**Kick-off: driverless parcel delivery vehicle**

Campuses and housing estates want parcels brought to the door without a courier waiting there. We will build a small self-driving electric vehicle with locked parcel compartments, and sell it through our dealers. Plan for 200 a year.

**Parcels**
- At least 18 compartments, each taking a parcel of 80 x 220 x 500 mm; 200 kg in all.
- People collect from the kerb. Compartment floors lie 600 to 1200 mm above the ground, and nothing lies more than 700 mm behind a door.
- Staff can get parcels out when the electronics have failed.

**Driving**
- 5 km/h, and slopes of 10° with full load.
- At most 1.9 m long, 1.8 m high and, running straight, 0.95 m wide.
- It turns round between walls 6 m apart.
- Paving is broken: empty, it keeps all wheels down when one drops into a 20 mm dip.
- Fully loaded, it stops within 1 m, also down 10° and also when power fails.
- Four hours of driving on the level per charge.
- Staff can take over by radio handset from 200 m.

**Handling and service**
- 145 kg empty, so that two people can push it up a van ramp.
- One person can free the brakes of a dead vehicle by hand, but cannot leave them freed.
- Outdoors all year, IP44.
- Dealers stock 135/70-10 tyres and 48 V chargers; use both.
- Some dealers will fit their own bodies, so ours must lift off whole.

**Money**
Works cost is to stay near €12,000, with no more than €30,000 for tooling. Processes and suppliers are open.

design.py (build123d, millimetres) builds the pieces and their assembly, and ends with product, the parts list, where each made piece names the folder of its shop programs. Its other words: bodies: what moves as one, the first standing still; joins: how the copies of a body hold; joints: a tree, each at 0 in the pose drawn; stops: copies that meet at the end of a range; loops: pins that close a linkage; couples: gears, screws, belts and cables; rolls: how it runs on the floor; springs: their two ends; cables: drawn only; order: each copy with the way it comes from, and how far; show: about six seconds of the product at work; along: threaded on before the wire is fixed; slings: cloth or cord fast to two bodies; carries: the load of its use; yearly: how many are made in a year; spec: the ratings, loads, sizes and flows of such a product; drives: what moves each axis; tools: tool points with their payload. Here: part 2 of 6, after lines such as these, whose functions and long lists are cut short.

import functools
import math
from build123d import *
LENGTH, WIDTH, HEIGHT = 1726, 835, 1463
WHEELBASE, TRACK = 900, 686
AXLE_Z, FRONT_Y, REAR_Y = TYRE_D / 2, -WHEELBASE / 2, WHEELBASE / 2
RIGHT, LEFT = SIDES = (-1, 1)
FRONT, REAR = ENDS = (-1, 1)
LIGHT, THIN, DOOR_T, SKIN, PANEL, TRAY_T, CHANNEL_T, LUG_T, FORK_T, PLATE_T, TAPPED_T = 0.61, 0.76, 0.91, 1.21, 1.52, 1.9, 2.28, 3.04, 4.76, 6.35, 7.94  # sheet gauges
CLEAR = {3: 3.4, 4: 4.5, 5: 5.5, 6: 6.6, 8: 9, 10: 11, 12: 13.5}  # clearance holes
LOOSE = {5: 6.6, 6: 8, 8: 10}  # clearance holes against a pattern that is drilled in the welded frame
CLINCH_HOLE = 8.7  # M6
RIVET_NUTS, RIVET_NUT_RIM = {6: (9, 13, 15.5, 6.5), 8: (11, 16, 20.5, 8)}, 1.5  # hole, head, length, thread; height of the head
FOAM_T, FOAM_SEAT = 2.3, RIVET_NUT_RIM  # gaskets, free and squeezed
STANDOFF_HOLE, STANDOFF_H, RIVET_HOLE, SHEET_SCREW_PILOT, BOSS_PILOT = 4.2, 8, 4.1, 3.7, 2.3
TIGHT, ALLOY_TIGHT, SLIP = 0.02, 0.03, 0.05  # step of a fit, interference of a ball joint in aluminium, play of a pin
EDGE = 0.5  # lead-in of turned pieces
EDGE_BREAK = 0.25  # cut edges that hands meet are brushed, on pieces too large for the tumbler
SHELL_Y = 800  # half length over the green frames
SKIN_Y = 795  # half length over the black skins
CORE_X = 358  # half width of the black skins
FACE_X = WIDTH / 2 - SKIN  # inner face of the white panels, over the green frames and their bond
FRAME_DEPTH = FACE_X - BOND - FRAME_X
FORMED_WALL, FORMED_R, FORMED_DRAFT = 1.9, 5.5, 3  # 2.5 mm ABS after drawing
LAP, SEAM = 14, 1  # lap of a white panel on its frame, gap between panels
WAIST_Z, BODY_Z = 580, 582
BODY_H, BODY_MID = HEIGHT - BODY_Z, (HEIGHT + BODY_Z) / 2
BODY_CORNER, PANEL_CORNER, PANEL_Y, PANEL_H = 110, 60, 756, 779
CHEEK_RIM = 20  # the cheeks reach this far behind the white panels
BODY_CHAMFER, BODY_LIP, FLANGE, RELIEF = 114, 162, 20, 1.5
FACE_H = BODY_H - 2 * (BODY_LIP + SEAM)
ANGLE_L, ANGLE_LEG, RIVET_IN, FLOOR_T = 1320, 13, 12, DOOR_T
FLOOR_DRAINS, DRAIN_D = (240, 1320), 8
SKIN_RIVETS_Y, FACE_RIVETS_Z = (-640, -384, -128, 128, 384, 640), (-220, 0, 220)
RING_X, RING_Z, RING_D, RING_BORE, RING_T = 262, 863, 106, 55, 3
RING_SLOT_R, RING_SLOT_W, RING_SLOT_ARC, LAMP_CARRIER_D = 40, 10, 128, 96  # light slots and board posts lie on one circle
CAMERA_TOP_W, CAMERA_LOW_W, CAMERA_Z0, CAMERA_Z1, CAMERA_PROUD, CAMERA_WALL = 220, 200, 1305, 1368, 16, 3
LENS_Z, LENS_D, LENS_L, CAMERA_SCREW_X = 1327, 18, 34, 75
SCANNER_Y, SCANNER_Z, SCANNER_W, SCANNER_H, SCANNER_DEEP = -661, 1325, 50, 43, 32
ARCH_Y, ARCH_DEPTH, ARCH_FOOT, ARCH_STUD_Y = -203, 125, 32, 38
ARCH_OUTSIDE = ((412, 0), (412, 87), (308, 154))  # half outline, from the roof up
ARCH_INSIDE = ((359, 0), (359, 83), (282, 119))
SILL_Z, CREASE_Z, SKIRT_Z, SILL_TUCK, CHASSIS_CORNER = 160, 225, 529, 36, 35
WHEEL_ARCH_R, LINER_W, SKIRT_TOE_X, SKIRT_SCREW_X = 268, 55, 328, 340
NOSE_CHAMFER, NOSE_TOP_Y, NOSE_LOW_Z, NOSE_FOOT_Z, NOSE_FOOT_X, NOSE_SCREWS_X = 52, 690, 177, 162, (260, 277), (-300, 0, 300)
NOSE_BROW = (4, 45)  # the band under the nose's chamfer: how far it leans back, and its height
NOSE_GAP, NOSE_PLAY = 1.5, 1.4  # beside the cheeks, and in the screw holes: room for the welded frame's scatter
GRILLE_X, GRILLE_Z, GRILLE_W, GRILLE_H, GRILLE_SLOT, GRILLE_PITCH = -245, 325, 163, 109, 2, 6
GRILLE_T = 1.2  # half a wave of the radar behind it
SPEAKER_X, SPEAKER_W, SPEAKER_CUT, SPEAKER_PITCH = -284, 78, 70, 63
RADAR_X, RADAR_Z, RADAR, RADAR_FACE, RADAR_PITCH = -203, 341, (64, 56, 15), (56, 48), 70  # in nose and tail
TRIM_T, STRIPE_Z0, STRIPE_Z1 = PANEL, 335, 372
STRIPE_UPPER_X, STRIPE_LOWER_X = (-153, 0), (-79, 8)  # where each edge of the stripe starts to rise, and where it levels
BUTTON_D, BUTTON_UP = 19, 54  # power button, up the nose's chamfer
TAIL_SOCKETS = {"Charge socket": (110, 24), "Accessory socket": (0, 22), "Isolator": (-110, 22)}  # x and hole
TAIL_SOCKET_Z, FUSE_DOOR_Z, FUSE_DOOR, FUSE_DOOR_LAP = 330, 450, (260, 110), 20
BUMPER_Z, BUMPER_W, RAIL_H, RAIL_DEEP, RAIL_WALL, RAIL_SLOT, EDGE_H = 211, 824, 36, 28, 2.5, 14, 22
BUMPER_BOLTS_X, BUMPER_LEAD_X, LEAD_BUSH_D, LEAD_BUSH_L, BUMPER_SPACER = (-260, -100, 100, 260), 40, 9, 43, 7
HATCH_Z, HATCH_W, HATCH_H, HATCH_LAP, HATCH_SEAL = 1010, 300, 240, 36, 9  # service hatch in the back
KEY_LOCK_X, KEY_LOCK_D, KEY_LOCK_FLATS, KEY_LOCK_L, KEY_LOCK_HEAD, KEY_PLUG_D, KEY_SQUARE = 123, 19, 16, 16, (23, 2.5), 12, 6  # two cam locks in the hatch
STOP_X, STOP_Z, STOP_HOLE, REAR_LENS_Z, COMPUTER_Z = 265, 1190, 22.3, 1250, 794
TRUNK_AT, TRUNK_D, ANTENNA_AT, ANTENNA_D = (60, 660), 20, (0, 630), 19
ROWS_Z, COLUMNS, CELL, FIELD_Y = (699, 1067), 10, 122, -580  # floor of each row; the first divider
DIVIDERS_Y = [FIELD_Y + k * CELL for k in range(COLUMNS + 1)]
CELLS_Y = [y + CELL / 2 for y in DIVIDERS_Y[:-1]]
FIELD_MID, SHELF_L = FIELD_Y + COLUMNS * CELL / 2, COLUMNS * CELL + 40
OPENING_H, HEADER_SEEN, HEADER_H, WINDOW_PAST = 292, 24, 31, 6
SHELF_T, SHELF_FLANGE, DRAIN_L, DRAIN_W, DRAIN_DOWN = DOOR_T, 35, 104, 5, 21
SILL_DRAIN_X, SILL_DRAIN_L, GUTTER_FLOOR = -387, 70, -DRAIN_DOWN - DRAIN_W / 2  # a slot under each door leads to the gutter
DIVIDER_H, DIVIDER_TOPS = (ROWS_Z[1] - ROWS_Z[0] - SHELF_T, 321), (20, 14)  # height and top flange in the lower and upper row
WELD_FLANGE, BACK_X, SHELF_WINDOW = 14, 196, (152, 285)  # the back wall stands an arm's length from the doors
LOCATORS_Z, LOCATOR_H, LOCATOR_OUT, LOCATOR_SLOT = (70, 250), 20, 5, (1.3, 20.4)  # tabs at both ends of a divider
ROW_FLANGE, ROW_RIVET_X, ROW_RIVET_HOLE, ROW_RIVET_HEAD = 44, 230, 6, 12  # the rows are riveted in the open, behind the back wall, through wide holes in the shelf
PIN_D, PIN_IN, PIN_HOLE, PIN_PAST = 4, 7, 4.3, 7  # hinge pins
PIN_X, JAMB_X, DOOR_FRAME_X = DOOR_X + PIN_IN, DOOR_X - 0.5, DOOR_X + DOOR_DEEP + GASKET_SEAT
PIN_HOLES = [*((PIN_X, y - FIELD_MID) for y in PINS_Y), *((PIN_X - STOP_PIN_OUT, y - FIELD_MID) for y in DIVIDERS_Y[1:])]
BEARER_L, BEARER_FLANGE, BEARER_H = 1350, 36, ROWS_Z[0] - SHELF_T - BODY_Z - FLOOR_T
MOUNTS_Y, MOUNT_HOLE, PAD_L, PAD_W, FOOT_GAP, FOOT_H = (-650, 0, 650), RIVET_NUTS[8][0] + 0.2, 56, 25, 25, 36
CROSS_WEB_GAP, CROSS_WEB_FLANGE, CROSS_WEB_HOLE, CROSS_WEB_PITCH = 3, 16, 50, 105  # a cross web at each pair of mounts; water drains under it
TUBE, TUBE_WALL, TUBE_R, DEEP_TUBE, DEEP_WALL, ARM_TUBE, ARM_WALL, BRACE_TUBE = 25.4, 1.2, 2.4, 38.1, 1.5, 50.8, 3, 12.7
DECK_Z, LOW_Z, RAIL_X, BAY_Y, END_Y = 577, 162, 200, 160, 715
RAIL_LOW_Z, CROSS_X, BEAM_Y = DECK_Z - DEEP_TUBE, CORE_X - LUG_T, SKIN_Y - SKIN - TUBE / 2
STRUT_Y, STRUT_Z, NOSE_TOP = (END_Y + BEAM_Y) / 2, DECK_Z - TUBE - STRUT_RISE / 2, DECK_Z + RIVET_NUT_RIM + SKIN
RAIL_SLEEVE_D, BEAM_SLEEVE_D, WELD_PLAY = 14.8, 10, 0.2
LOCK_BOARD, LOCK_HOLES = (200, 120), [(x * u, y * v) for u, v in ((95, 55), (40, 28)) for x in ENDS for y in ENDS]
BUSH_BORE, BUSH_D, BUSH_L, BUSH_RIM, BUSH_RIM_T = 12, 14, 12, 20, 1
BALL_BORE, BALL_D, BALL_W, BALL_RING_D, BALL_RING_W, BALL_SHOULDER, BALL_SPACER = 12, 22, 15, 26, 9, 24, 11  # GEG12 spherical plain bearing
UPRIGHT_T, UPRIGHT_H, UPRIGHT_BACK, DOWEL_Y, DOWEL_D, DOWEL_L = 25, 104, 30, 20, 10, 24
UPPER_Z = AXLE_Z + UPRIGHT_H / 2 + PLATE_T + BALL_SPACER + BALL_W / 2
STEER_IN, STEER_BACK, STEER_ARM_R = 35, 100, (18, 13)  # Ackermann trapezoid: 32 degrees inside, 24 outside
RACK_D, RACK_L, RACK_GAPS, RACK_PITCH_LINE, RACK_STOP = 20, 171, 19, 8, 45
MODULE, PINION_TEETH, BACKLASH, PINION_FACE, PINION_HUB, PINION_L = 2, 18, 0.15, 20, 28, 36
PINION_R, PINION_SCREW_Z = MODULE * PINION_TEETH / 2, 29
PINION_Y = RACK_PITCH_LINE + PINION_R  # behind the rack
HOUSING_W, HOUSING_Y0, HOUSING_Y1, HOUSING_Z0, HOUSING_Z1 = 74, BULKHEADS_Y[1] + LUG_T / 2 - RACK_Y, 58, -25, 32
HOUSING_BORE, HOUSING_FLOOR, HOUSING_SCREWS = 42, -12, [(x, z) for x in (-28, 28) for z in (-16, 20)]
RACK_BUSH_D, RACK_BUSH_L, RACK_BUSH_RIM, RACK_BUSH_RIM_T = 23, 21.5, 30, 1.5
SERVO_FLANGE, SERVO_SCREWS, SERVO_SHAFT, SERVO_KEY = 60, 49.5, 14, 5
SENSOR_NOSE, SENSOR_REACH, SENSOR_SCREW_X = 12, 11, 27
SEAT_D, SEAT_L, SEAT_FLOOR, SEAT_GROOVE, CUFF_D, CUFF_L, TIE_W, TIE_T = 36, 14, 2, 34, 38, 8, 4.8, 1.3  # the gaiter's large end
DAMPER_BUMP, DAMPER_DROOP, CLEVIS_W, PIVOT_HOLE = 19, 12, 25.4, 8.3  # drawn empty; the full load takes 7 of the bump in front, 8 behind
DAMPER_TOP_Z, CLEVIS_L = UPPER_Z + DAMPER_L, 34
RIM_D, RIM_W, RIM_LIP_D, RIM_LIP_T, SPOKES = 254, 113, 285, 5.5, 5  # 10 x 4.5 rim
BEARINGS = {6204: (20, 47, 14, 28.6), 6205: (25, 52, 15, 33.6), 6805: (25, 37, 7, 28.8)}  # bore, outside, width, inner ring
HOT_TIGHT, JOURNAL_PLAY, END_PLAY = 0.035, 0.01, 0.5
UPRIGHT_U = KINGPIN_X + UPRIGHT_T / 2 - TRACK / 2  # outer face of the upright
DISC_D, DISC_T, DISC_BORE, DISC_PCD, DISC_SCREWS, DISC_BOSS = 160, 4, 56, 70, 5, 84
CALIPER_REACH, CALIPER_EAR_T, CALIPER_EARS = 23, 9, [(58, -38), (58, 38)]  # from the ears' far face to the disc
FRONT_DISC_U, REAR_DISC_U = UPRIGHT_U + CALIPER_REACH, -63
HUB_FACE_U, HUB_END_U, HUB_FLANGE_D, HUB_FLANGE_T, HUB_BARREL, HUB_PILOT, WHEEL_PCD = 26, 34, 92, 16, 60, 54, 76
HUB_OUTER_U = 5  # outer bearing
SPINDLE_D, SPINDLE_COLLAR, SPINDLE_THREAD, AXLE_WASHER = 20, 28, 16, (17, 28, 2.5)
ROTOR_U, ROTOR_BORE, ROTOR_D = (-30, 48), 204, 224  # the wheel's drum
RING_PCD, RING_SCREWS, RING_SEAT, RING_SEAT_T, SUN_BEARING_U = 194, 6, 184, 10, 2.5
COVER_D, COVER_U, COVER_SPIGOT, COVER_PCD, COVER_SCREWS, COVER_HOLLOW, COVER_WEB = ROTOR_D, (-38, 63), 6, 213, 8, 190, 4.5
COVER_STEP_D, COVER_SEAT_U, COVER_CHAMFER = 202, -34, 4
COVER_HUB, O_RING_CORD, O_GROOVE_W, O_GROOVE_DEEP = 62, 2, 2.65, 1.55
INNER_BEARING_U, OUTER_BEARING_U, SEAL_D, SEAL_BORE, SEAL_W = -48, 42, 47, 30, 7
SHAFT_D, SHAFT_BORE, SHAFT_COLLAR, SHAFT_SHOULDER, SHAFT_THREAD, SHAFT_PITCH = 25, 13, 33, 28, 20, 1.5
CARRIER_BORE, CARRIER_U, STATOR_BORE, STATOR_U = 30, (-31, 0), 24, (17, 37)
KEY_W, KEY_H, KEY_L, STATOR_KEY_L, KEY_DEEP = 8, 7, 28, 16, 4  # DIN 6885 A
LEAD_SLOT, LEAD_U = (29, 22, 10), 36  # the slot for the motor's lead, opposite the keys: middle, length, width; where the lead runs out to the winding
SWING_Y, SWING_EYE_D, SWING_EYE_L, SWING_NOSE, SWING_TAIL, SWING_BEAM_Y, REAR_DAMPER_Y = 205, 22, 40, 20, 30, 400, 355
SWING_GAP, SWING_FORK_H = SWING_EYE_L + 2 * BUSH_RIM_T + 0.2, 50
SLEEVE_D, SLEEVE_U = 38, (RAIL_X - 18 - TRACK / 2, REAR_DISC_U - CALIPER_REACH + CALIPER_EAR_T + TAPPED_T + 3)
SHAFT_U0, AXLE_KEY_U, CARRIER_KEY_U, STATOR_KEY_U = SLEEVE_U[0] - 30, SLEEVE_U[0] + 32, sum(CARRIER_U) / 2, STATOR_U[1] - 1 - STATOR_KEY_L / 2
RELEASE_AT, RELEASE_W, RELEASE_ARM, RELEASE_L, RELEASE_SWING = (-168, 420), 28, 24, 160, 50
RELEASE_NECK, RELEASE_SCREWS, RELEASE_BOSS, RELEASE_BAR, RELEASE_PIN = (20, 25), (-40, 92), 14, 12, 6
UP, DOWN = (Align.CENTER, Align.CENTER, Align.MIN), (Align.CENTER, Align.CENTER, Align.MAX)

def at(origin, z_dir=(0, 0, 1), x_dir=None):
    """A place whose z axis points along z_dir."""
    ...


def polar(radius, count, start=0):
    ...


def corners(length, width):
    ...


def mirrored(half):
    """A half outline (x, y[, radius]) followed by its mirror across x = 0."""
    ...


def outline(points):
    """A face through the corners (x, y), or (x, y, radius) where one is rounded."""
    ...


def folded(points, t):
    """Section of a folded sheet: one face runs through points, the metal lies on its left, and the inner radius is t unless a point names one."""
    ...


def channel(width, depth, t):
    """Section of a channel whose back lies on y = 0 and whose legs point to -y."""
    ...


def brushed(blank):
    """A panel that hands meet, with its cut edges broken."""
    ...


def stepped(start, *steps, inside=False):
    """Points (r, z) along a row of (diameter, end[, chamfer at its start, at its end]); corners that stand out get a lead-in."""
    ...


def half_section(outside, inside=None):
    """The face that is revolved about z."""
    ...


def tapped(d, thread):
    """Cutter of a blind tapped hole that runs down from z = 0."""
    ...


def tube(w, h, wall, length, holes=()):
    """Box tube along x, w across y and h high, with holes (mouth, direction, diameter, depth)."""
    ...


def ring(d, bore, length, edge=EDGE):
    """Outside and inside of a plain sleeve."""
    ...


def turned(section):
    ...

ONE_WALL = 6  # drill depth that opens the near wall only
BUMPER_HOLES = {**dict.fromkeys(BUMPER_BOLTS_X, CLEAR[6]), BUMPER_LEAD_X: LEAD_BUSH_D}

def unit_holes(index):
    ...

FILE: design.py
def make_steering_arm():
    """Its inner edge runs straight back at first, to clear the upper wishbone at full lock and bump."""
    with BuildPart() as arm:
        root, r = STEER_ARM_R
        extrude(outline([(-root, -root, root), (root, -root, root), (root, DOWEL_Y + root, 25), (r - STEER_IN, STEER_BACK, 12), (r - STEER_IN, STEER_BACK + r, 9),
                         (-r - STEER_IN, STEER_BACK + r, r), (-r - STEER_IN, STEER_BACK - r / 2, r), (-root, STEER_BACK / 2, 25)]), PLATE_T / 2, both=True)
        for spot, d in (((0, 0), BALL_BORE + 0.3), ((0, DOWEL_Y), DOWEL_D), ((-STEER_IN, STEER_BACK), 10.3)):
            with Locations(spot):
                Hole(d / 2)
    return arm.part


SERVO_THREAD, HOUSING_THREAD, SENSOR_THREAD, RACK_THREAD = 11, 11, 8, 17
PINION_BEARING = BEARINGS[6805]  # under the teeth: it takes most of the mesh's force off the gearbox
PINION_SEAT_D, PINION_SEAT_Z, PINION_RELIEF = PINION_BEARING[1] - TIGHT, HOUSING_FLOOR - PINION_BEARING[2], (32, 1)


def housing_outline():
    return outline(mirrored([(HOUSING_W / 2, HOUSING_Y0, 1), (HOUSING_W / 2, HOUSING_Y1, 8)]))


def make_rack_housing():
    """The rack runs along x through the origin; the pinion stands behind it."""
    with BuildPart() as housing:
        extrude(Pos(0, 0, HOUSING_Z0) * housing_outline(), HOUSING_Z1 - HOUSING_Z0)
        with Locations((0, PINION_Y, HOUSING_FLOOR)):
            Cylinder(HOUSING_BORE / 2, HOUSING_Z1 - HOUSING_FLOOR, align=UP, mode=Mode.SUBTRACT)
            Cylinder(PINION_SEAT_D / 2, PINION_BEARING[2], align=DOWN, mode=Mode.SUBTRACT)
            Cylinder(PINION_RELIEF[0] / 2, PINION_BEARING[2] + PINION_RELIEF[1], align=DOWN, mode=Mode.SUBTRACT)
            Hole(SENSOR_NOSE / 2 + 0.25)
        chamfer(housing.edges().filter_by(GeomType.CIRCLE).group_by(Axis.Z)[-1].sort_by(SortBy.RADIUS)[-1], EDGE)
        with Locations(at((0, 0, 0), (1, 0, 0))):
            Hole(RACK_BUSH_D / 2)
        with Locations([(x, PINION_Y + y, HOUSING_Z1) for x, y in corners(SERVO_SCREWS, SERVO_SCREWS)]):
            add(tapped(5, SERVO_THREAD), mode=Mode.SUBTRACT)
        with Locations([at((x, HOUSING_Y0, z), (0, -1, 0)) for x, z in HOUSING_SCREWS]):
            add(tapped(6, HOUSING_THREAD), mode=Mode.SUBTRACT)
        with Locations([at((s * SENSOR_SCREW_X, PINION_Y, HOUSING_Z0), (0, 0, -1)) for s in SIDES]):
            add(tapped(4, SENSOR_THREAD), mode=Mode.SUBTRACT)
    return housing.part


GAITER_SEAT = (stepped(0, (SEAT_D, SEAT_L, 0.3, 1)), stepped(0, (RACK_BUSH_D + 0.1, SEAT_FLOOR, 0.3, 0.3), (RACK_BUSH_RIM + 1, SEAT_L, 0, 0.3), inside=True))


def make_gaiter_seat():
    """A grooved cup for the gaiter's cuff; the rack bush's flange holds it against the housing."""
    with BuildPart() as seat:
        revolve(half_section(*GAITER_SEAT), Axis.Z)
        revolve(groove(SEAT_GROOVE, SEAT_FLOOR, SEAT_FLOOR + CUFF_L, SEAT_D), Axis.Z, mode=Mode.SUBTRACT)
    return seat.part


RACK_BAR = (stepped(-RACK_L / 2, (RACK_D - SLIP, RACK_L / 2)), None)


def make_rack():
    """Round rack along z, its teeth toward +y."""
    width = lambda y: math.pi * MODULE / 4 + BACKLASH / 2 + (y - RACK_PITCH_LINE) * math.tan(math.radians(20))
    root, tip = RACK_PITCH_LINE - 1.25 * MODULE, RACK_D
    with BuildPart() as rack:
        revolve(half_section(*RACK_BAR), Axis.Z)
        with BuildSketch(Plane.YZ):
            with GridLocations(0, math.pi * MODULE, 1, RACK_GAPS):
                add(outline([(root, -width(root)), (tip / 2 + 1, -width(tip / 2 + 1)), (tip / 2 + 1, width(tip / 2 + 1)), (root, width(root))]))
        extrude(amount=RACK_D, both=True, mode=Mode.SUBTRACT)
        with Locations([at((0, 0, end * RACK_L / 2), (0, 0, end)) for end in ENDS]):
            add(tapped(10, RACK_THREAD), mode=Mode.SUBTRACT)
    return rack.part


PINION_END = PINION_SEAT_Z + PINION_FACE / 2  # the journal's end, from the teeth
PINION_BLANK = (stepped(PINION_END, (PINION_BEARING[0] - JOURNAL_PLAY, PINION_END + PINION_BEARING[2] + END_PLAY), (PINION_HUB, 0, 0, 0), (2 * (PINION_R + MODULE), PINION_FACE, 0, 0), (PINION_HUB, PINION_L)),
                stepped(PINION_END, (SERVO_SHAFT, PINION_L), inside=True))
PINION_KEYWAY = SERVO_SHAFT / 2 + 2.3


def tooth_gap():
    """One gap of the pinion's involute teeth, about +x."""
    base, root, tip = PINION_R * math.cos(math.radians(20)), PINION_R - 1.25 * MODULE, PINION_R + MODULE + 0.2
    involute = lambda r: math.tan(math.acos(base / r)) - math.acos(base / r)
    angle = lambda r: (math.pi * MODULE / 2 + BACKLASH) / (2 * PINION_R) - involute(PINION_R) + involute(max(r, base))
    flanks = [[(r * math.cos(angle(r)), s * r * math.sin(angle(r))) for r in (root, *(base + (tip - base) * k / 5 for k in range(6)))] for s in (-1, 1)]
    with BuildSketch() as gap:
        with BuildLine():
            for flank in flanks:
                Line(*flank[:2])
                Spline(*flank[1:])
            ThreePointArc(flanks[0][0], (root, 0), flanks[1][0])
            Polyline(flanks[0][-1], (tip + 1, 0), flanks[1][-1])
        make_face()
    return gap.sketch


def make_pinion():
    with BuildPart() as pinion:
        revolve(half_section(*PINION_BLANK), Axis.Z)
        with BuildSketch():
            with PolarLocations(0, PINION_TEETH, start_angle=180 / PINION_TEETH):
                add(tooth_gap())
        extrude(amount=PINION_FACE, mode=Mode.SUBTRACT)
        Box(PINION_KEYWAY, SERVO_KEY, 2 * PINION_L, align=(Align.MIN, Align.CENTER, Align.CENTER), mode=Mode.SUBTRACT)
        with Locations(at((0, 0, PINION_SCREW_Z), (-1, 0, 0))):
            Cylinder(2.5, PINION_HUB, align=UP, mode=Mode.SUBTRACT)  # set screw M5
    return pinion.part


# ================================================================ front hub

WHEEL_BEARING = BEARINGS[6204]
WHEEL_SEAT_D = WHEEL_BEARING[1] - HOT_TIGHT  # the bearings have C3 play
DISC_THREAD, SPINDLE_RELIEF = 14, (13, 3)  # diameter and width of the thread reliefs
SPINDLE_U = (UPRIGHT_U - UPRIGHT_T + 1, HUB_OUTER_U + WHEEL_BEARING[2] - 1)  # its two shoulders
SPINDLE = (stepped(SPINDLE_U[0] - 27, (SPINDLE_THREAD, SPINDLE_U[0], 1.5, 0), (SPINDLE_D - TIGHT, UPRIGHT_U), (SPINDLE_COLLAR, FRONT_DISC_U),
                   (WHEEL_BEARING[0] - JOURNAL_PLAY, SPINDLE_U[1]), (SPINDLE_THREAD, SPINDLE_U[1] + 25, 0, 1.5)), None)
FRONT_HUB = (stepped(FRONT_DISC_U, (DISC_BORE - 0.1, FRONT_DISC_U + DISC_T), (HUB_FLANGE_D, HUB_FACE_U), (HUB_PILOT, HUB_END_U)),
             stepped(FRONT_DISC_U, (WHEEL_SEAT_D, FRONT_DISC_U + WHEEL_BEARING[2]), (41, HUB_OUTER_U), (WHEEL_SEAT_D, HUB_OUTER_U + WHEEL_BEARING[2]),
                     (WHEEL_BEARING[1] + 1, HUB_END_U), inside=True))
HUB_WAIST = (FRONT_DISC_U + DISC_T + HUB_FLANGE_T, HUB_FACE_U - HUB_FLANGE_T)
HUB_SPACER = ring(26, WHEEL_BEARING[0] + 0.5, HUB_OUTER_U - FRONT_DISC_U - WHEEL_BEARING[2], 0.3)


def groove(d, start, end, outside):
    return half_section([(outside / 2 + 1, start), (outside / 2 + 1, end)], [(d / 2, start), (d / 2, end)])


def make_spindle():
    with BuildPart() as spindle:
        revolve(half_section(*SPINDLE), Axis.Z)
        for start in (SPINDLE_U[0] - SPINDLE_RELIEF[1], SPINDLE_U[1]):
            revolve(groove(SPINDLE_RELIEF[0], start, start + SPINDLE_RELIEF[1], SPINDLE_THREAD), Axis.Z, mode=Mode.SUBTRACT)
    return spindle.part


def make_front_hub():
    with BuildPart() as hub:
        revolve(half_section(*FRONT_HUB), Axis.Z)
        revolve(groove(HUB_BARREL, *HUB_WAIST, HUB_FLANGE_D), Axis.Z, mode=Mode.SUBTRACT)
        for pcd, count, d, start in ((DISC_PCD, DISC_SCREWS, 6, HUB_WAIST[0] - HUB_FLANGE_T), (WHEEL_PCD, SPOKES, 8, HUB_WAIST[1])):
            with Locations([(x, y, start) for x, y in polar(pcd / 2, count, 180)]):
                Cylinder(d / 2, HUB_FLANGE_T, align=UP, mode=Mode.SUBTRACT)  # tapped through
    return hub.part


def make_hub_spacer():
    return turned(HUB_SPACER)


# ================================================================ trailing beam and hub motors

MOTOR_BEARING, SUN_BEARING = BEARINGS[6205], BEARINGS[6805]
SWING_ARM = (TUBE, ARM_TUBE, ARM_WALL, REAR_Y - SWING_Y + SWING_NOSE + SWING_TAIL)
SWING_ARM_HOLES = [(SWING_NOSE - SWING_ARM[3] / 2, SWING_EYE_D + 0.2), (SWING_ARM[3] / 2 - SWING_TAIL, SLEEVE_D + 0.2)]
SWING_BEAM = (DEEP_TUBE, ARM_TUBE, ARM_WALL, 2 * RAIL_X - TUBE)
SWING_EYE = ring(SWING_EYE_D, BUSH_D, SWING_EYE_L)
SWING_SLEEVE = ring(BUSH_BORE - SLIP, PIVOT_HOLE, SWING_GAP, 0.3)
AXLE_SLEEVE = ring(SLEEVE_D, SHAFT_D, SLEEVE_U[1] - SLEEVE_U[0])
AXLE_KEYWAY = SHAFT_D / 2 + KEY_H - KEY_DEEP + 0.3
SEAL_SLEEVE = ring(SEAL_BORE, SHAFT_D + 0.1, INNER_BEARING_U - SLEEVE_U[1])
SHAFT_RELIEF = (17.7, 3)
MOTOR_SHAFT = (stepped(SHAFT_U0, (SHAFT_THREAD, SLEEVE_U[0] + 1, 1.2, 0), (SHAFT_D - JOURNAL_PLAY, INNER_BEARING_U + MOTOR_BEARING[2]),
                       (SHAFT_COLLAR, CARRIER_U[0]), (CARRIER_BORE + 2 * TIGHT, CARRIER_U[1]), (SHAFT_SHOULDER, SUN_BEARING_U, 0, 0.3),
                       (SUN_BEARING[0] - JOURNAL_PLAY, STATOR_U[0], 0, 0.15), (STATOR_BORE + 2 * TIGHT, STATOR_U[1]), (STATOR_BORE - 1, OUTER_BEARING_U - END_PLAY),
                       (WHEEL_BEARING[0] - JOURNAL_PLAY, OUTER_BEARING_U + WHEEL_BEARING[2])),
               [(SHAFT_BORE / 2, SHAFT_U0), (SHAFT_BORE / 2, OUTER_BEARING_U + WHEEL_BEARING[2])])
SHAFT_KEYS = ((AXLE_KEY_U, KEY_L, SHAFT_D), (CARRIER_KEY_U, KEY_L, CARRIER_BORE), (STATOR_KEY_U, STATOR_KEY_L, STATOR_BORE))  # middle, length, seat
SPIGOT_D = ROTOR_BORE - 0.06
INNER_COVER = (stepped(REAR_DISC_U, (DISC_BORE - 0.1, REAR_DISC_U + DISC_T), (DISC_BOSS, COVER_U[0]), (COVER_STEP_D, COVER_SEAT_U), (COVER_D, ROTOR_U[0]), (SPIGOT_D, ROTOR_U[0] + COVER_SPIGOT)),
               stepped(REAR_DISC_U, (SEAL_BORE + 4, INNER_BEARING_U - SEAL_W - 1), (SEAL_D, INNER_BEARING_U), (MOTOR_BEARING[1] - HOT_TIGHT, INNER_BEARING_U + MOTOR_BEARING[2]),
                       (COVER_HOLLOW, ROTOR_U[0] + COVER_SPIGOT), inside=True))
OUTER_COVER = (stepped(ROTOR_U[1] - COVER_SPIGOT, (SPIGOT_D, ROTOR_U[1]), (COVER_D, COVER_U[1], EDGE, COVER_CHAMFER)),
               stepped(ROTOR_U[1] - COVER_SPIGOT, (WHEEL_SEAT_D, OUTER_BEARING_U + WHEEL_BEARING[2]), (40, COVER_U[1] - COVER_WEB), (0, COVER_U[1]), inside=True))
O_RINGS_U = (ROTOR_U[0] + COVER_SPIGOT / 2 - 0.5, ROTOR_U[1] - COVER_SPIGOT / 2 + 0.5)
COVER_THREAD = 9.5


def make_swing_arm():
    return tube(*SWING_ARM, [((x, -TUBE / 2, 0), (0, 1, 0), d, TUBE) for x, d in SWING_ARM_HOLES])


def make_swing_beam():
    return tube(*SWING_BEAM)


def make_swing_eye():
    return turned(SWING_EYE)


def make_swing_sleeve():
    return turned(SWING_SLEEVE)


def make_damper_lug():
    with BuildPart() as lug:
        drop = UPPER_Z - AXLE_Z - 2
        extrude(outline(mirrored([(CLEVIS_L / 2, -drop, 3), (13, 13, 12)])), LUG_T)
        Hole(PIVOT_HOLE / 2)
    return lug.part


def make_axle_sleeve():
    with BuildPart() as sleeve:
        revolve(half_section(*AXLE_SLEEVE), Axis.Z)
        Box(AXLE_KEYWAY, KEY_W, SLEEVE_U[1] - SLEEVE_U[0], align=(Align.MIN, Align.CENTER, Align.MIN), mode=Mode.SUBTRACT)
    return sleeve.part


def make_caliper_plate():
    ear_x, ear_y = CALIPER_EARS[1]
    half = [(-28, 24, 20), (ear_x - 4, ear_y + 12, 10), (ear_x + 11, ear_y + 8, 8), (ear_x + 11, ear_y - 9, 6), (ear_x - 12, ear_y - 9, 6)]
    with BuildPart() as plate:
        extrude(outline(half + [(x, -y, r) for x, y, r in reversed(half)]), TAPPED_T)
        Hole(SLEEVE_D / 2 + 0.15)
        with Locations(CALIPER_EARS):
            Hole(4)  # tapped M8
    return plate.part


def make_seal_sleeve():
    return turned(SEAL_SLEEVE)


def make_motor_shaft():
    """The fixed, hollow axle of a hub motor: keyed to the beam, the planet carrier and the stator, with a slot for the motor's lead."""
    with BuildPart() as shaft:
        revolve(half_section(*MOTOR_SHAFT), Axis.Z)
        revolve(groove(SHAFT_RELIEF[0], SLEEVE_U[0] + 1 - SHAFT_RELIEF[1], SLEEVE_U[0] + 1, SHAFT_THREAD), Axis.Z, mode=Mode.SUBTRACT)
        for u, length, d in SHAFT_KEYS:
            with BuildSketch(Plane.YZ.offset(d / 2 - KEY_DEEP)):
                with Locations((0, u)):
                    SlotOverall(length, KEY_W, rotation=90)
            extrude(amount=SHAFT_COLLAR, mode=Mode.SUBTRACT)
        with BuildSketch(Plane.YZ):
            with Locations((0, LEAD_SLOT[0])):
                SlotOverall(*LEAD_SLOT[1:], rotation=90)
        extrude(amount=-SHAFT_COLLAR, mode=Mode.SUBTRACT)
    return shaft.part


def o_ring_groove(u):
    return groove(SPIGOT_D - 2 * O_GROOVE_DEEP, u - O_GROOVE_W / 2, u + O_GROOVE_W / 2, SPIGOT_D)


def make_inner_cover():
    with BuildPart() as cover:
        revolve(half_section(*INNER_COVER), Axis.Z)
        revolve(o_ring_groove(O_RINGS_U[0]), Axis.Z, mode=Mode.SUBTRACT)
        with PolarLocations(COVER_PCD / 2, COVER_SCREWS):
            Hole(CLEAR[5] / 2, 2 * COVER_D)
        with Locations([at((x, y, REAR_DISC_U + DISC_T), (0, 0, -1)) for x, y in polar(DISC_PCD / 2, DISC_SCREWS, 180)]):
            add(tapped(6, DISC_THREAD), mode=Mode.SUBTRACT)
    return cover.part


def make_outer_cover():
    inside = ROTOR_U[1] - COVER_SPIGOT
    with BuildPart() as cover:
        revolve(half_section(OUTER_COVER[0] + [(0, COVER_U[1])], OUTER_COVER[1][:-1]), Axis.Z)
        revolve(o_ring_groove(O_RINGS_U[1]), Axis.Z, mode=Mode.SUBTRACT)
        with BuildSketch(Plane.XY.offset(inside)):  # room for the end windings
            Circle(COVER_HOLLOW / 2)
            Circle(COVER_HUB / 2, mode=Mode.SUBTRACT)
        extrude(amount=COVER_U[1] - COVER_WEB - inside, mode=Mode.SUBTRACT)
        with Locations([at((x, y, ROTOR_U[1]), (0, 0, -1)) for x, y in polar(COVER_PCD / 2, COVER_SCREWS)]):
            add(tapped(5, COVER_THREAD), mode=Mode.SUBTRACT)
    return cover.part


# ================================================================ chassis covers

def drafted(plan, inset, below):
    """The two end sections of a body that tapers from the cheek, z = 0, out to the frame's face; plan(e) is its outline drawn in by e."""
    slope = math.tan(math.radians(FORMED_DRAFT))
    return [Pos(0, 0, z) * plan(inset + z * slope) for z in (-below, FRAME_DEPTH - inset)]

def chassis_plan(e, inside=LAP):
    """Outline of a lower green frame; y is the height above the floor."""
    r, taper = FORMED_R + 4, FRAME_DEPTH * math.tan(math.radians(FORMED_DRAFT))
    leg, brow = PANEL_Y - inside - taper, SKIRT_Z - inside - taper
    return outline(mirrored([(leg + e, brow + e, r + e), (leg + e, SILL_Z + e, r - e), (SHELL_Y - e, SILL_Z + e, r - e), (SHELL_Y - e, WAIST_Z - e, CHASSIS_CORNER - e)]))


def chassis_frame_body(inset=0, below=0):
    tuck = math.atan2(SILL_TUCK, CREASE_Z - LOW_Z)
    face, crease = FRAME_DEPTH - inset, CREASE_Z + inset * math.tan(tuck / 2)
    toe = SILL_Z - 10
    with BuildPart() as body:
        loft(drafted(lambda e: chassis_plan(e), inset, below), ruled=True)
        extrude(Plane.YZ * outline([(toe, face - (crease - toe) * math.tan(tuck)), (crease, face, 12 - inset), (crease + 30, face), (crease + 30, face + 9), (toe, face + 9)]),
                SHELL_Y + 10, both=True, mode=Mode.SUBTRACT)
        rim = [face for face in body.faces() if face.normal_at().Z > 0.5]
        fillet([e for face in rim for e in face.edges() if sum(any(e.is_same(o) for o in f.edges()) for f in rim) == 1], FORMED_R - inset)
    return body.part


def make_chassis_frame_trim():
    with BuildPart() as trim:
        add(chassis_frame_body())
        add(chassis_frame_body(FORMED_WALL, 1), mode=Mode.SUBTRACT)
    return trim.part


CHEEK_SCREWS = [(end * y, z) for end in ENDS for y, z in ((END_Y, DECK_Z - 1.5 * TUBE), (BEAM_Y, BUMPER_Z + TUBE))]


def chassis_cheek_blank():
    """Closes the back of a lower green frame and carries it."""
    with BuildPart() as cheek:
        extrude(chassis_plan(0, CHEEK_RIM), SKIN)
        with Locations(CHEEK_SCREWS):
            Hole(CLINCH_HOLE / 2)
    return cheek.part


def make_chassis_cheek():
    return brushed(chassis_cheek_blank())


def skirt(hand):
    """Half of a white side, from the middle seam toward hand * x; y is the height above the floor, z = 0 its inner face."""
    toe = SKIRT_TOE_X - FACE_X
    wheel, r = hand * WHEELBASE / 2, WHEEL_ARCH_R
    with BuildPart() as panel:
        section = folded([(LOW_Z, toe), (LOW_Z, -SILL_TUCK), (CREASE_Z, 0), (SKIRT_Z, 0)], SKIN)
        extrude(Pos(hand * SEAM / 2, 0, 0) * (Plane.YZ * section), PANEL_Y - SEAM / 2, dir=(hand, 0, 0))
        extrude(outline([(wheel - r, SILL_Z - 5), (wheel + r, SILL_Z - 5), (wheel + r, CREASE_Z + r, r), (wheel - r, CREASE_Z + r, r)]), 2 * -toe, both=True, mode=Mode.SUBTRACT)
        along = Vector(0, CREASE_Z - LOW_Z, SILL_TUCK).normalized()
        with Locations(at(Vector(hand * PANEL_Y, LOW_Z, -SILL_TUCK) + along * 3, tuple(along), (1, 0, 0))):  # the narrow end stops short of the toe
            Box(2 * (PANEL_Y - WHEELBASE / 2), -4 * toe, -2 * toe, align=DOWN, mode=Mode.SUBTRACT)
        with Locations(at((hand * BAY_Y, LOW_Z, SKIRT_SCREW_X - FACE_X), (0, 1, 0))):
            Hole(LOOSE[5] / 2, 5)
    return panel.part


def make_skirt_a():
    return brushed(skirt(1))


def make_skirt_b():
    return brushed(skirt(-1))


def make_arch_liner():
    """Rolled lip of a wheel arch, about the arch's centre; it reaches inward from z = 0."""
    r, tail = WHEEL_ARCH_R, CREASE_Z - LOW_Z - 3
    with BuildPart() as liner:
        extrude(folded([(-r, -tail), (-r, r, r), (r, r, r), (r, -tail)], SKIN), -LINER_W)
        extrude(Plane.YZ * outline([(0, 0), (-tail - 3, -SILL_TUCK), (-tail - 3, 0)]), 2 * r, both=True, mode=Mode.SUBTRACT)
    return liner.part


RADAR_STUDS = [(RADAR_X, RADAR_Z + end * RADAR_PITCH / 2) for end in ENDS]


def end_cover(lean=0, brow=0):
    """The black sheet across one end of the chassis; its face is y = 0 and looks toward -y. It slides out from under its three top bolts."""
    top, slot = NOSE_TOP, CLEAR[6] + NOSE_PLAY
    creases = [(lean, top - NOSE_CHAMFER + lean), (0, top - NOSE_CHAMFER + lean - brow)][:2 if brow else 1]
    with BuildPart() as cover:
        extrude(Plane.YZ * folded([(SKIN_Y - NOSE_TOP_Y, top), (NOSE_CHAMFER, top), *creases, (0, NOSE_FOOT_Z)], SKIN), CORE_X - NOSE_GAP, both=True)
        extrude(Plane.XZ * outline(mirrored([(NOSE_FOOT_X[1], NOSE_FOOT_Z), (NOSE_FOOT_X[0], NOSE_LOW_Z, 5)])), 5, both=True, mode=Mode.SUBTRACT)
        with BuildSketch(Plane.XY.offset(top)):
            with Locations([(x, SKIN_Y - NOSE_TOP_Y) for x in NOSE_SCREWS_X]):
                SlotCenterToCenter(2 * (END_Y - NOSE_TOP_Y + NOSE_PLAY), slot, rotation=90)
        extrude(amount=-SKIN, mode=Mode.SUBTRACT)
        with BuildSketch(Plane.XZ):
            for x, d in BUMPER_HOLES.items():
                with Locations((x, BUMPER_Z)):
                    Circle((d + NOSE_PLAY) / 2)
            with Locations((RADAR_X, RADAR_Z)):
                RectangleRounded(*(size + 0.6 for size in RADAR_FACE), 3)
            with Locations(RADAR_STUDS):
                Circle(1.5)
        extrude(amount=-SKIN, mode=Mode.SUBTRACT)
    return cover.part


BUTTON_PLACE = at((0, BUTTON_UP * math.sqrt(0.5), NOSE_TOP - NOSE_CHAMFER + BUTTON_UP * math.sqrt(0.5)), (0, -1, 1))
SPEAKER_STUDS = [(SPEAKER_X + u, GRILLE_Z + v) for u, v in corners(SPEAKER_PITCH, SPEAKER_PITCH)]


def nose_blank():
    with BuildPart() as nose:
        add(end_cover(*NOSE_BROW))
        with Locations(BUTTON_PLACE):
            Hole(BUTTON_D / 2 + 0.15, 5)
        for (x, z), d in (((SPEAKER_X, GRILLE_Z), SPEAKER_CUT), *((spot, 3) for spot in SPEAKER_STUDS)):
            with Locations(at((x, 0, z), (0, 1, 0))):
                Hole(d / 2, 5)
    return nose.part


def make_nose():
    return brushed(nose_blank())


FUSE_DOOR_SCREWS = corners(*(size + FUSE_DOOR_LAP for size in FUSE_DOOR))


def tail_blank():
    with BuildPart() as tail:
        add(end_cover())
        with BuildSketch(Plane.XZ):
            for x, d in TAIL_SOCKETS.values():
                with Locations((-x, TAIL_SOCKET_Z)):
                    Circle(d / 2 + 0.15)
            with Locations((-RELEASE_AT[0], RELEASE_AT[1])):
                Circle(RELEASE_NECK[0] / 2 + 0.15)
                with Locations([(0, y) for y in RELEASE_SCREWS]):
                    Circle(CLEAR[6] / 2)
            with Locations((0, FUSE_DOOR_Z)):
                RectangleRounded(*FUSE_DOOR, FUSE_DOOR_LAP)
                with Locations(FUSE_DOOR_SCREWS):
                    Circle(CLINCH_HOLE / 2)
        extrude(amount=-SKIN, mode=Mode.SUBTRACT)
    return tail.part


def make_tail():
    return brushed(tail_blank())


def fuse_door_blank():
    """The lids of the main fuse and of the fuse box face it."""
    with BuildPart() as door:
        with BuildSketch():
            RectangleRounded(*(size + 2 * FUSE_DOOR_LAP for size in FUSE_DOOR), 10)
            with Locations(FUSE_DOOR_SCREWS):
                Circle(CLEAR[6] / 2, mode=Mode.SUBTRACT)
        extrude(amount=SKIN)
    return door.part


def make_fuse_door():
    return brushed(fuse_door_blank())


def make_speaker_grille():
    """Slotted before the speaker, and plain before the radar."""
    with BuildPart() as grille:
        with BuildSketch():
            RectangleRounded(GRILLE_W, GRILLE_H, 3)
            with Locations((SPEAKER_X - GRILLE_X, 0)):
                with GridLocations(SPEAKER_CUT / 2, GRILLE_PITCH, 2, SPEAKER_CUT // GRILLE_PITCH):
                    SlotOverall(SPEAKER_CUT / 2 - 4, GRILLE_SLOT, mode=Mode.SUBTRACT)
        extrude(amount=GRILLE_T)
    return grille.part


TRIM_Z, TRIM_X = BUMPER_Z + RAIL_H / 2 + 0.5, CORE_X - NOSE_GAP - 0.3


def nose_stripe_blank():
    with BuildPart() as stripe:
        extrude(outline([(STRIPE_UPPER_X[0], TRIM_Z), (STRIPE_LOWER_X[0], TRIM_Z), (STRIPE_LOWER_X[1], STRIPE_Z0, 30), (TRIM_X, STRIPE_Z0), (TRIM_X, STRIPE_Z1),
                         (STRIPE_UPPER_X[1], STRIPE_Z1, 60)]), TRIM_T)
    return stripe.part


def make_nose_stripe():
    return brushed(nose_stripe_blank())


def nose_fascia_blank():
    with BuildPart() as fascia:
        extrude(outline([(STRIPE_LOWER_X[0] + 0.5, TRIM_Z), (TRIM_X, TRIM_Z), (TRIM_X, STRIPE_Z0 - 0.4), (STRIPE_LOWER_X[1] + 0.2, STRIPE_Z0 - 0.4, 30)]), TRIM_T)
    return fascia.part


def make_nose_fascia():
    return brushed(nose_fascia_blank())


# Extruded C rail that holds a contact edge: (depth, height), its back on y = 0.
RAIL_SECTION = [(y, s * z) for s in (1, -1) for y, z in [(0, RAIL_H / 2), (RAIL_DEEP, RAIL_H / 2), (RAIL_DEEP, RAIL_SLOT / 2), (RAIL_DEEP - RAIL_WALL, RAIL_SLOT / 2),
                                                        (RAIL_DEEP - RAIL_WALL, RAIL_H / 2 - RAIL_WALL), (RAIL_WALL, RAIL_H / 2 - RAIL_WALL)][::-s]]
BUMPER_RAIL_HOLES = [((-x, 0, 0), (0, 1, 0), RIVET_NUTS[6][0] if x in BUMPER_BOLTS_X else d, ONE_WALL) for x, d in BUMPER_HOLES.items()]


def make_bumper_rail():
    with BuildPart() as rail:
        extrude(Plane.YZ * outline(RAIL_SECTION), BUMPER_W / 2, both=True)
        chamfer(rail.edges().filter_by(Axis.X, reverse=True), EDGE_BREAK)
        for mouth, way, d, depth in BUMPER_RAIL_HOLES:
            with Locations(at(mouth, way)):
                Hole(d / 2, depth)
    return rail.part


# ================================================================ locker body

def body_opening(e):
    return outline(mirrored([(PANEL_Y - e, -PANEL_H / 2 + e, PANEL_CORNER - e), (PANEL_Y - e, PANEL_H / 2 - e, PANEL_CORNER - e)]))


def body_plan(e):
    return outline(mirrored([(SHELL_Y - e, -BODY_H / 2 + e, BODY_CORNER - e), (SHELL_Y - e, BODY_H / 2 - e, BODY_CORNER - e)]))


def body_frame_body(inset=0, below=0):
    taper = FRAME_DEPTH * math.tan(math.radians(FORMED_DRAFT))
    with BuildPart() as body:
        loft(drafted(body_plan, inset, below), ruled=True)
        loft(drafted(lambda e: body_opening(LAP + taper - e), inset, below), ruled=True, mode=Mode.SUBTRACT)
        fillet(body.edges().group_by(Axis.Z)[-1], FORMED_R - inset)
    return body.part


def make_body_frame_trim():
    with BuildPart() as trim:
        add(body_frame_body())
        add(body_frame_body(FORMED_WALL, 1), mode=Mode.SUBTRACT)
    return trim.part


ANGLE_HOLE = RIVET_IN - SKIN  # from the inner face of roof or floor
CHEEK_RIVETS = [*((y, way * (BODY_H / 2 - t - ANGLE_HOLE)) for way, t in ((-1, FLOOR_T), (1, SKIN)) for y in SKIN_RIVETS_Y), *((end * (SKIN_Y - RIVET_IN), z) for end in ENDS for z in FACE_RIVETS_Z)]


def body_cheek_blank():
    """Closes the back of an upper green frame and ties roof, floor and end panels together."""
    with BuildPart() as cheek:
        with BuildSketch():
            add(body_plan(0))
            add(body_opening(CHEEK_RIM), mode=Mode.SUBTRACT)
            with Locations(CHEEK_RIVETS):
                Circle(RIVET_HOLE / 2, mode=Mode.SUBTRACT)
        extrude(amount=SKIN)
    return cheek.part


def make_body_cheek():
    return brushed(body_cheek_blank())


def wrap_skin(t):
    """Roof or floor, its outer face on z = 0, with chamfered ends."""
    half = [(SKIN_Y, -BODY_LIP), (SKIN_Y, -BODY_CHAMFER), (SKIN_Y - BODY_CHAMFER, 0)]
    with BuildPart() as skin:
        extrude(Plane.YZ * folded(mirrored(half), t), CORE_X - 0.2, both=True)
    return skin.part


def make_edge_angle():
    """Welded inside roof and floor along y, and riveted to a cheek; its legs lie on z = 0 and x = 0."""
    with BuildPart() as angle:
        extrude(Plane.XZ * folded([(0, -FLANGE), (0, 0), (-ANGLE_LEG, 0)], SKIN), ANGLE_L / 2, both=True)
        with Locations([at((0, y, -ANGLE_HOLE), (1, 0, 0)) for y in SKIN_RIVETS_Y]):
            Hole(RIVET_HOLE / 2, 5)
    return angle.part


ARCH_STUDS = [(s * (ARCH_INSIDE[0][0] - ARCH_FOOT + 11), end * ARCH_STUD_Y) for s in SIDES for end in ENDS]


def roof_blank():
    with BuildPart() as roof:
        add(wrap_skin(SKIN))
        with Locations([(x, ARCH_Y + y) for x, y in ARCH_STUDS]):
            Hole(CLEAR[6] / 2, 5)
        with Locations(ANTENNA_AT):
            Hole(ANTENNA_D / 2 + 0.15, 5)
        for x, d in ((0, LENS_D + 1), (-CAMERA_SCREW_X, CLEAR[3]), (CAMERA_SCREW_X, CLEAR[3])):
            with Locations(at((x, -SKIN_Y, LENS_Z - HEIGHT), (0, 1, 0))):
                Hole(d / 2, 5)
    return roof.part


def make_roof():
    return brushed(roof_blank())


def floor_blank():
    """Drawn upside down, as it lies on the brake: it is turned over about y."""
    with BuildPart() as floor:
        add(wrap_skin(FLOOR_T))
        with GridLocations(*FLOOR_DRAINS, 2, 2):
            Hole(DRAIN_D / 2, 5)
        with Locations([(s * RAIL_X, y) for s in SIDES for y in MOUNTS_Y]):
            Hole(MOUNT_HOLE / 2 + WELD_PLAY, 5)
        with Locations((-TRUNK_AT[0], TRUNK_AT[1])):
            Hole(TRUNK_D / 2 + 0.15, 5)
    return floor.part


def make_floor():
    return brushed(floor_blank())


def tray_panel():
    """The panel between the lips of roof and floor: x across, y up, its face on z = 0."""
    with BuildPart() as panel:
        extrude(Plane.XZ * channel(2 * CORE_X, FLANGE + 2, SKIN), FACE_H / 2 - 2 * SKIN - 0.3, both=True)
        extrude(Plane.YZ * channel(FACE_H, FLANGE - 5, SKIN), CORE_X - 2 * SKIN - 0.3, both=True)
        with Locations([at((0, z, -RIVET_IN), (1, 0, 0)) for z in FACE_RIVETS_Z]):
            Hole(RIVET_HOLE / 2, WIDTH)
    return panel.part


def make_face_panel():
    with BuildPart() as face:
        add(tray_panel())
        with Locations([(s * RING_X, RING_Z - BODY_MID) for s in SIDES]):
            Hole(LAMP_CARRIER_D / 2 + 0.3, 5)
    return face.part


def make_lamp_carrier():
    """Lies flush in the face and carries the board; with its ring's tape cut, the whole lamp comes out at the front."""
    with BuildPart() as carrier:
        with BuildSketch():
            Circle(LAMP_CARRIER_D / 2)
            for start in (0, 180):
                SlotArc(Edge.make_circle(RING_SLOT_R, start_angle=start + 90 - RING_SLOT_ARC / 2, end_angle=start + 90 + RING_SLOT_ARC / 2), RING_SLOT_W, mode=Mode.SUBTRACT)
            with PolarLocations(RING_SLOT_R, 2):
                Circle(STANDOFF_HOLE / 2, mode=Mode.SUBTRACT)
        extrude(amount=-SKIN)
    return carrier.part


HATCH = (HATCH_W + 2 * HATCH_LAP, HATCH_H + 2 * HATCH_LAP, 12)
HATCH_SCREWS = [(u * (HATCH_W + HATCH_LAP) / 6, v * (HATCH_H + HATCH_LAP) / 2) for u in (-3, -1, 1, 3) for v in (-1, 0, 1) if v or abs(u) == 3]


def make_back_panel():
    with BuildPart() as back:
        add(tray_panel())
        with BuildSketch():
            with Locations((0, HATCH_Z - BODY_MID)):
                RectangleRounded(HATCH_W, HATCH_H, 15)
                with Locations(HATCH_SCREWS):
                    Circle(RIVET_NUTS[6][0] / 2)
            with Locations([(s * STOP_X, STOP_Z - BODY_MID) for s in SIDES]):
                Circle(STOP_HOLE / 2)
            with Locations((0, REAR_LENS_Z - BODY_MID)):
                Circle(LENS_D / 2 + 0.15)
            with Locations([(-x, y) for x, y in unit_holes(2)]):
                Circle(CLEAR[4] / 2)
        extrude(amount=-SKIN, mode=Mode.SUBTRACT)
    return back.part


def double_d(play=0):
    """Section of a cam lock."""
    with BuildSketch() as section:
        Circle((KEY_LOCK_D + play) / 2)
        Rectangle(KEY_LOCK_FLATS + play, 2 * KEY_LOCK_D, mode=Mode.INTERSECT)
    return section.sketch


def hatch_blank():
    cut_out = double_d(0.3)
    with BuildPart() as hatch:
        with BuildSketch():
            RectangleRounded(*HATCH)
            with Locations(HATCH_SCREWS):
                Circle(CLEAR[6] / 2, mode=Mode.SUBTRACT)
            with Locations(LOCK_HOLES):
                Circle(STANDOFF_HOLE / 2, mode=Mode.SUBTRACT)
            with GridLocations(2 * KEY_LOCK_X, 0, 2, 1):
                add(cut_out, mode=Mode.SUBTRACT)
        extrude(amount=PANEL)
    return hatch.part


def make_hatch():
    return brushed(hatch_blank())


def make_hatch_gasket():
    """Lies outside the rivet nuts, whose heads are the hatch's stops."""
    with BuildPart() as gasket:
        with BuildSketch():
            RectangleRounded(*HATCH)
            offset(amount=-HATCH_SEAL, mode=Mode.SUBTRACT)
        extrude(amount=FOAM_T)
    return gasket.part


def make_lamp_ring():
    with BuildPart() as diffuser:
        Cylinder(RING_D / 2, RING_T, align=UP)
        Hole(RING_BORE / 2)
    return diffuser.part


def make_camera_pod():
    """x across, y up from the lens, z out from the face; its top reaches back to the roof's chamfer."""
    low, top, crease = CAMERA_Z0 - LENS_Z, CAMERA_Z1 - LENS_Z, HEIGHT - BODY_CHAMFER - LENS_Z
    plan = lambda e: outline(mirrored([(CAMERA_LOW_W / 2 - e, low + e, 12 - e), (CAMERA_TOP_W / 2 - e, top - e, 4 - e)]))
    with BuildPart() as pod:
        extrude(Pos(0, 0, CAMERA_PROUD) * plan(0), -(CAMERA_PROUD + top - crease))
        chamfer(pod.edges().group_by(Axis.Z)[-1], 2)
        extrude(Plane.YZ * outline([(low - 1, 0), (crease, 0), (top + 1, crease - top - 1), (low - 1, crease - top - 1)]), CAMERA_TOP_W, both=True, mode=Mode.SUBTRACT)
        with BuildSketch():  # hollow between the lens tube and the screw bosses
            with Locations([(s * (CAMERA_SCREW_X + LENS_D / 2) / 2, 0) for s in SIDES]):
                RectangleRounded(CAMERA_SCREW_X - LENS_D / 2 - 12, -2 * (low + CAMERA_WALL), 4)
        extrude(amount=CAMERA_PROUD - CAMERA_WALL, mode=Mode.SUBTRACT)
        Hole(LENS_D / 2 + 0.15)
        with GridLocations(2 * CAMERA_SCREW_X, 0, 2, 1):
            Cylinder(BOSS_PILOT / 2, 10, align=UP, mode=Mode.SUBTRACT)
    return pod.part


def drains(z):
    return [(y, z - DRAIN_DOWN) for y in CELLS_Y]


def door_surround_blank():
    """The white side round the doors: x runs toward the front, y up from the body's middle."""
    with BuildPart() as surround:
        with BuildSketch():
            add(body_opening(0))
            with Locations((-FIELD_Y, 0)):
                Rectangle(PANEL_Y, BODY_H, align=(Align.MIN, Align.CENTER), mode=Mode.SUBTRACT)
            for z in ROWS_Z:
                back, low, high = -DIVIDERS_Y[-1] - WINDOW_PAST, z - BODY_MID, z - BODY_MID + OPENING_H + HEADER_SEEN
                add(outline([(back, low, 1), (PANEL_Y, low), (PANEL_Y, high), (back, high, 1)]), mode=Mode.SUBTRACT)
                with Locations([(-y, level - BODY_MID) for y, level in drains(z)]):
                    SlotOverall(DRAIN_L, DRAIN_W, mode=Mode.SUBTRACT)
        extrude(amount=SKIN)
    return surround.part


def make_door_surround():
    return brushed(door_surround_blank())


def scanner_pillar_blank():
    with BuildPart() as pillar:
        with BuildSketch():
            add(body_opening(0))
            with Locations((SEAM - FIELD_Y, 0)):
                Rectangle(PANEL_Y, BODY_H, align=(Align.MIN, Align.CENTER), mode=Mode.INTERSECT)
            with Locations((-SCANNER_Y, SCANNER_Z - BODY_MID)):
                RectangleRounded(SCANNER_W + 0.6, SCANNER_H + 0.6, 2, mode=Mode.SUBTRACT)
        extrude(amount=SKIN)
    return pillar.part


def make_scanner_pillar():
    return brushed(scanner_pillar_blank())


def blind_side_blank():
    with BuildPart() as side:
        extrude(body_opening(0), THIN)
    return side.part


def make_blind_side():
    return brushed(blind_side_blank())


def arch_strip(path, foot=0):
    with BuildPart() as strip:
        extrude(folded(path, PANEL), ARCH_DEPTH / 2 - PANEL, both=True)
        if foot:
            with Locations([at((x, 0, y), (0, 1, 0)) for x, y in ARCH_STUDS]):
                Hole(2.5, 5)  # clinch studs M5
    return strip.part


def make_arch_top():
    return arch_strip(mirrored(ARCH_OUTSIDE))


def arch_soffit_blank():
    x, *_ = ARCH_INSIDE[0]
    return arch_strip(mirrored([(x - ARCH_FOOT, PANEL), (x, PANEL), *ARCH_INSIDE[1:]])[::-1], ARCH_FOOT)


def make_arch_soffit():
    return brushed(arch_soffit_blank())


def arch_face_blank():
    with BuildPart() as face:
        extrude(outline([(x, y, 2 * PANEL if y else 0) for x, y in mirrored(ARCH_OUTSIDE) + mirrored(ARCH_INSIDE)[::-1]]), PANEL / 2, both=True)
    return face.part


def make_arch_face():
    return brushed(arch_face_blank())


def make_bearer():
    """Channel along y under the lockers; its mounting holes lie on x = 0."""
    web = BEARER_FLANGE / 2
    with BuildPart() as bearer:
        extrude(Plane.XZ * folded([(-web, 0), (web, 0), (web, BEARER_H), (-web, BEARER_H)], SKIN), BEARER_L / 2, both=True)
        with Locations([at((web, y, BEARER_H / 2), (1, 0, 0)) for y in CELLS_Y if abs(y) > CELL / 2]):
            Hole(38, 5)
        with Locations([(0, y) for y in MOUNTS_Y]):
            Hole(MOUNT_HOLE / 2 + WELD_PLAY, 5)
    return bearer.part


def make_cross_web():
    """Channel along x between the bearers, behind a leg of each foot: it takes the lockers' sway in shear. Its top is z = 0 and its back y = 0."""
    height = BEARER_H - CROSS_WEB_GAP
    with BuildPart() as web:
        extrude(Pos(0, 0, -height / 2) * (Plane.YZ * Rot(0, 0, -90) * channel(height, CROSS_WEB_FLANGE, SKIN)), RAIL_X - BEARER_FLANGE / 2, both=True)
        with Locations(at((0, 0, -height / 2), (0, 1, 0))):
            with GridLocations(CROSS_WEB_PITCH, 0, 3, 1):
                Hole(CROSS_WEB_HOLE / 2, 5)
    return web.part


def make_body_foot():
    """Stands in a bearer over a mount, and hands its load to the web, on which the edges of its legs are welded."""
    web, width = BEARER_FLANGE / 2 - SKIN, FOOT_GAP + 2 * LUG_T
    heel, knee = web - 2 * SKIN, 2 * LUG_T + RELIEF
    with BuildPart() as foot:
        extrude(Plane.YZ * Rot(0, 0, 180) * channel(width, FOOT_H, LUG_T), web, both=True)
        extrude(Plane.XZ * outline([(-web, 0), (heel, 0), (heel, knee), (web, knee + 2 * SKIN), (web, FOOT_H), (-web, FOOT_H, 10)]), width, both=True, mode=Mode.INTERSECT)
        Hole(MOUNT_HOLE / 2)
    return foot.part


def make_body_pad():
    with BuildPart() as pad:
        with BuildSketch():
            RectangleRounded(PAD_W, PAD_L, 4)
            Circle(RIVET_NUTS[8][1] / 2 + 0.5, mode=Mode.SUBTRACT)
        extrude(amount=BODY_Z - DECK_Z)
    return pad.part


def along_row(places):
    """Places along the body, as seen from the middle of a row."""
    return [y - FIELD_MID for y in places]


ROW_RIVETS = [(ROW_RIVET_X, y) for y in along_row(CELLS_Y)]


def make_shelf():
    """Floor of a row of lockers; its top is z = 0. Behind the back wall only ties are left, which hold the blind side."""
    with BuildPart() as shelf:
        extrude(Plane.XZ * channel(2 * FACE_X, SHELF_FLANGE, SHELF_T), SHELF_L / 2, both=True)
        with BuildSketch():
            with Locations(PIN_HOLES):
                Circle(PIN_HOLE / 2)
            with Locations(ROW_RIVETS):
                Circle(ROW_RIVET_HOLE / 2)
            with Locations([(SILL_DRAIN_X, y) for y in along_row(CELLS_Y)]):
                SlotOverall(SILL_DRAIN_L, DRAIN_W, rotation=90)
            with Locations((FACE_X - FLANGE - SHELF_WINDOW[0] / 2, 0)):
                with GridLocations(0, SHELF_WINDOW[1] + FLANGE, 1, 4):
                    RectangleRounded(*SHELF_WINDOW, FLANGE)
        extrude(amount=-SHELF_T, mode=Mode.SUBTRACT)
        with BuildSketch(Plane.YZ.offset(-FACE_X)):
            with Locations([(y - FIELD_MID, z) for y, z in drains(0)]):
                SlotOverall(DRAIN_L, DRAIN_W)
        extrude(amount=SHELF_T, mode=Mode.SUBTRACT)
    return shelf.part


def make_gutter():
    """Under a shelf's sill: it leads what runs in under the doors out through the side's slots, and lets nothing in by them."""
    t, corner = THIN, 2 * THIN + 0.3
    front, rear, floor, rim = SHELF_T - FACE_X + t, DOOR_FRAME_X - 1, GUTTER_FLOOR - t, -SHELF_T - 0.5
    with BuildPart() as gutter:
        extrude(Plane.XZ * folded([(front, -SHELF_FLANGE), (front, floor), (rear, floor), (rear, rim)], t), SHELF_L / 2 - corner, both=True)
        ends = folded([(-SHELF_L / 2, rim), (-SHELF_L / 2, floor), (SHELF_L / 2, floor), (SHELF_L / 2, rim)], t)
        extrude(Plane.YZ.offset(front + corner) * ends, rear - front - 2 * corner)
    return gutter.part


def divider(row):
    """A wall between two lockers; tabs locate it in the door frame and the back wall."""
    t, height, front = THIN, DIVIDER_H[row], DOOR_FRAME_X + SKIN
    start = front + WELD_FLANGE + RELIEF  # its flanges begin behind the frame's foot
    with BuildPart() as wall:
        section = folded([(-DIVIDER_TOPS[row], height - t), (-t / 2, height - t), (-t / 2, 0), (WELD_FLANGE, 0)], t)
        extrude(Plane.YZ.offset(start) * section, BACK_X - start)
        with BuildSketch(Plane.XZ):
            with Locations((front, height / 2)):
                Rectangle(start - front, height - 4 * RELIEF, align=(Align.MIN, Align.CENTER))
            with Locations([(DOOR_FRAME_X, z) for z in LOCATORS_Z]):
                Rectangle(BACK_X + LOCATOR_OUT - DOOR_FRAME_X, LOCATOR_H, align=(Align.MIN, Align.CENTER))
        extrude(amount=t / 2, both=True)
    return wall.part


def make_lower_divider():
    return divider(0)


def make_upper_divider():
    return divider(1)


LOCATOR_SLOTS = [(y, z) for y in along_row(DIVIDERS_Y) for z in LOCATORS_Z]
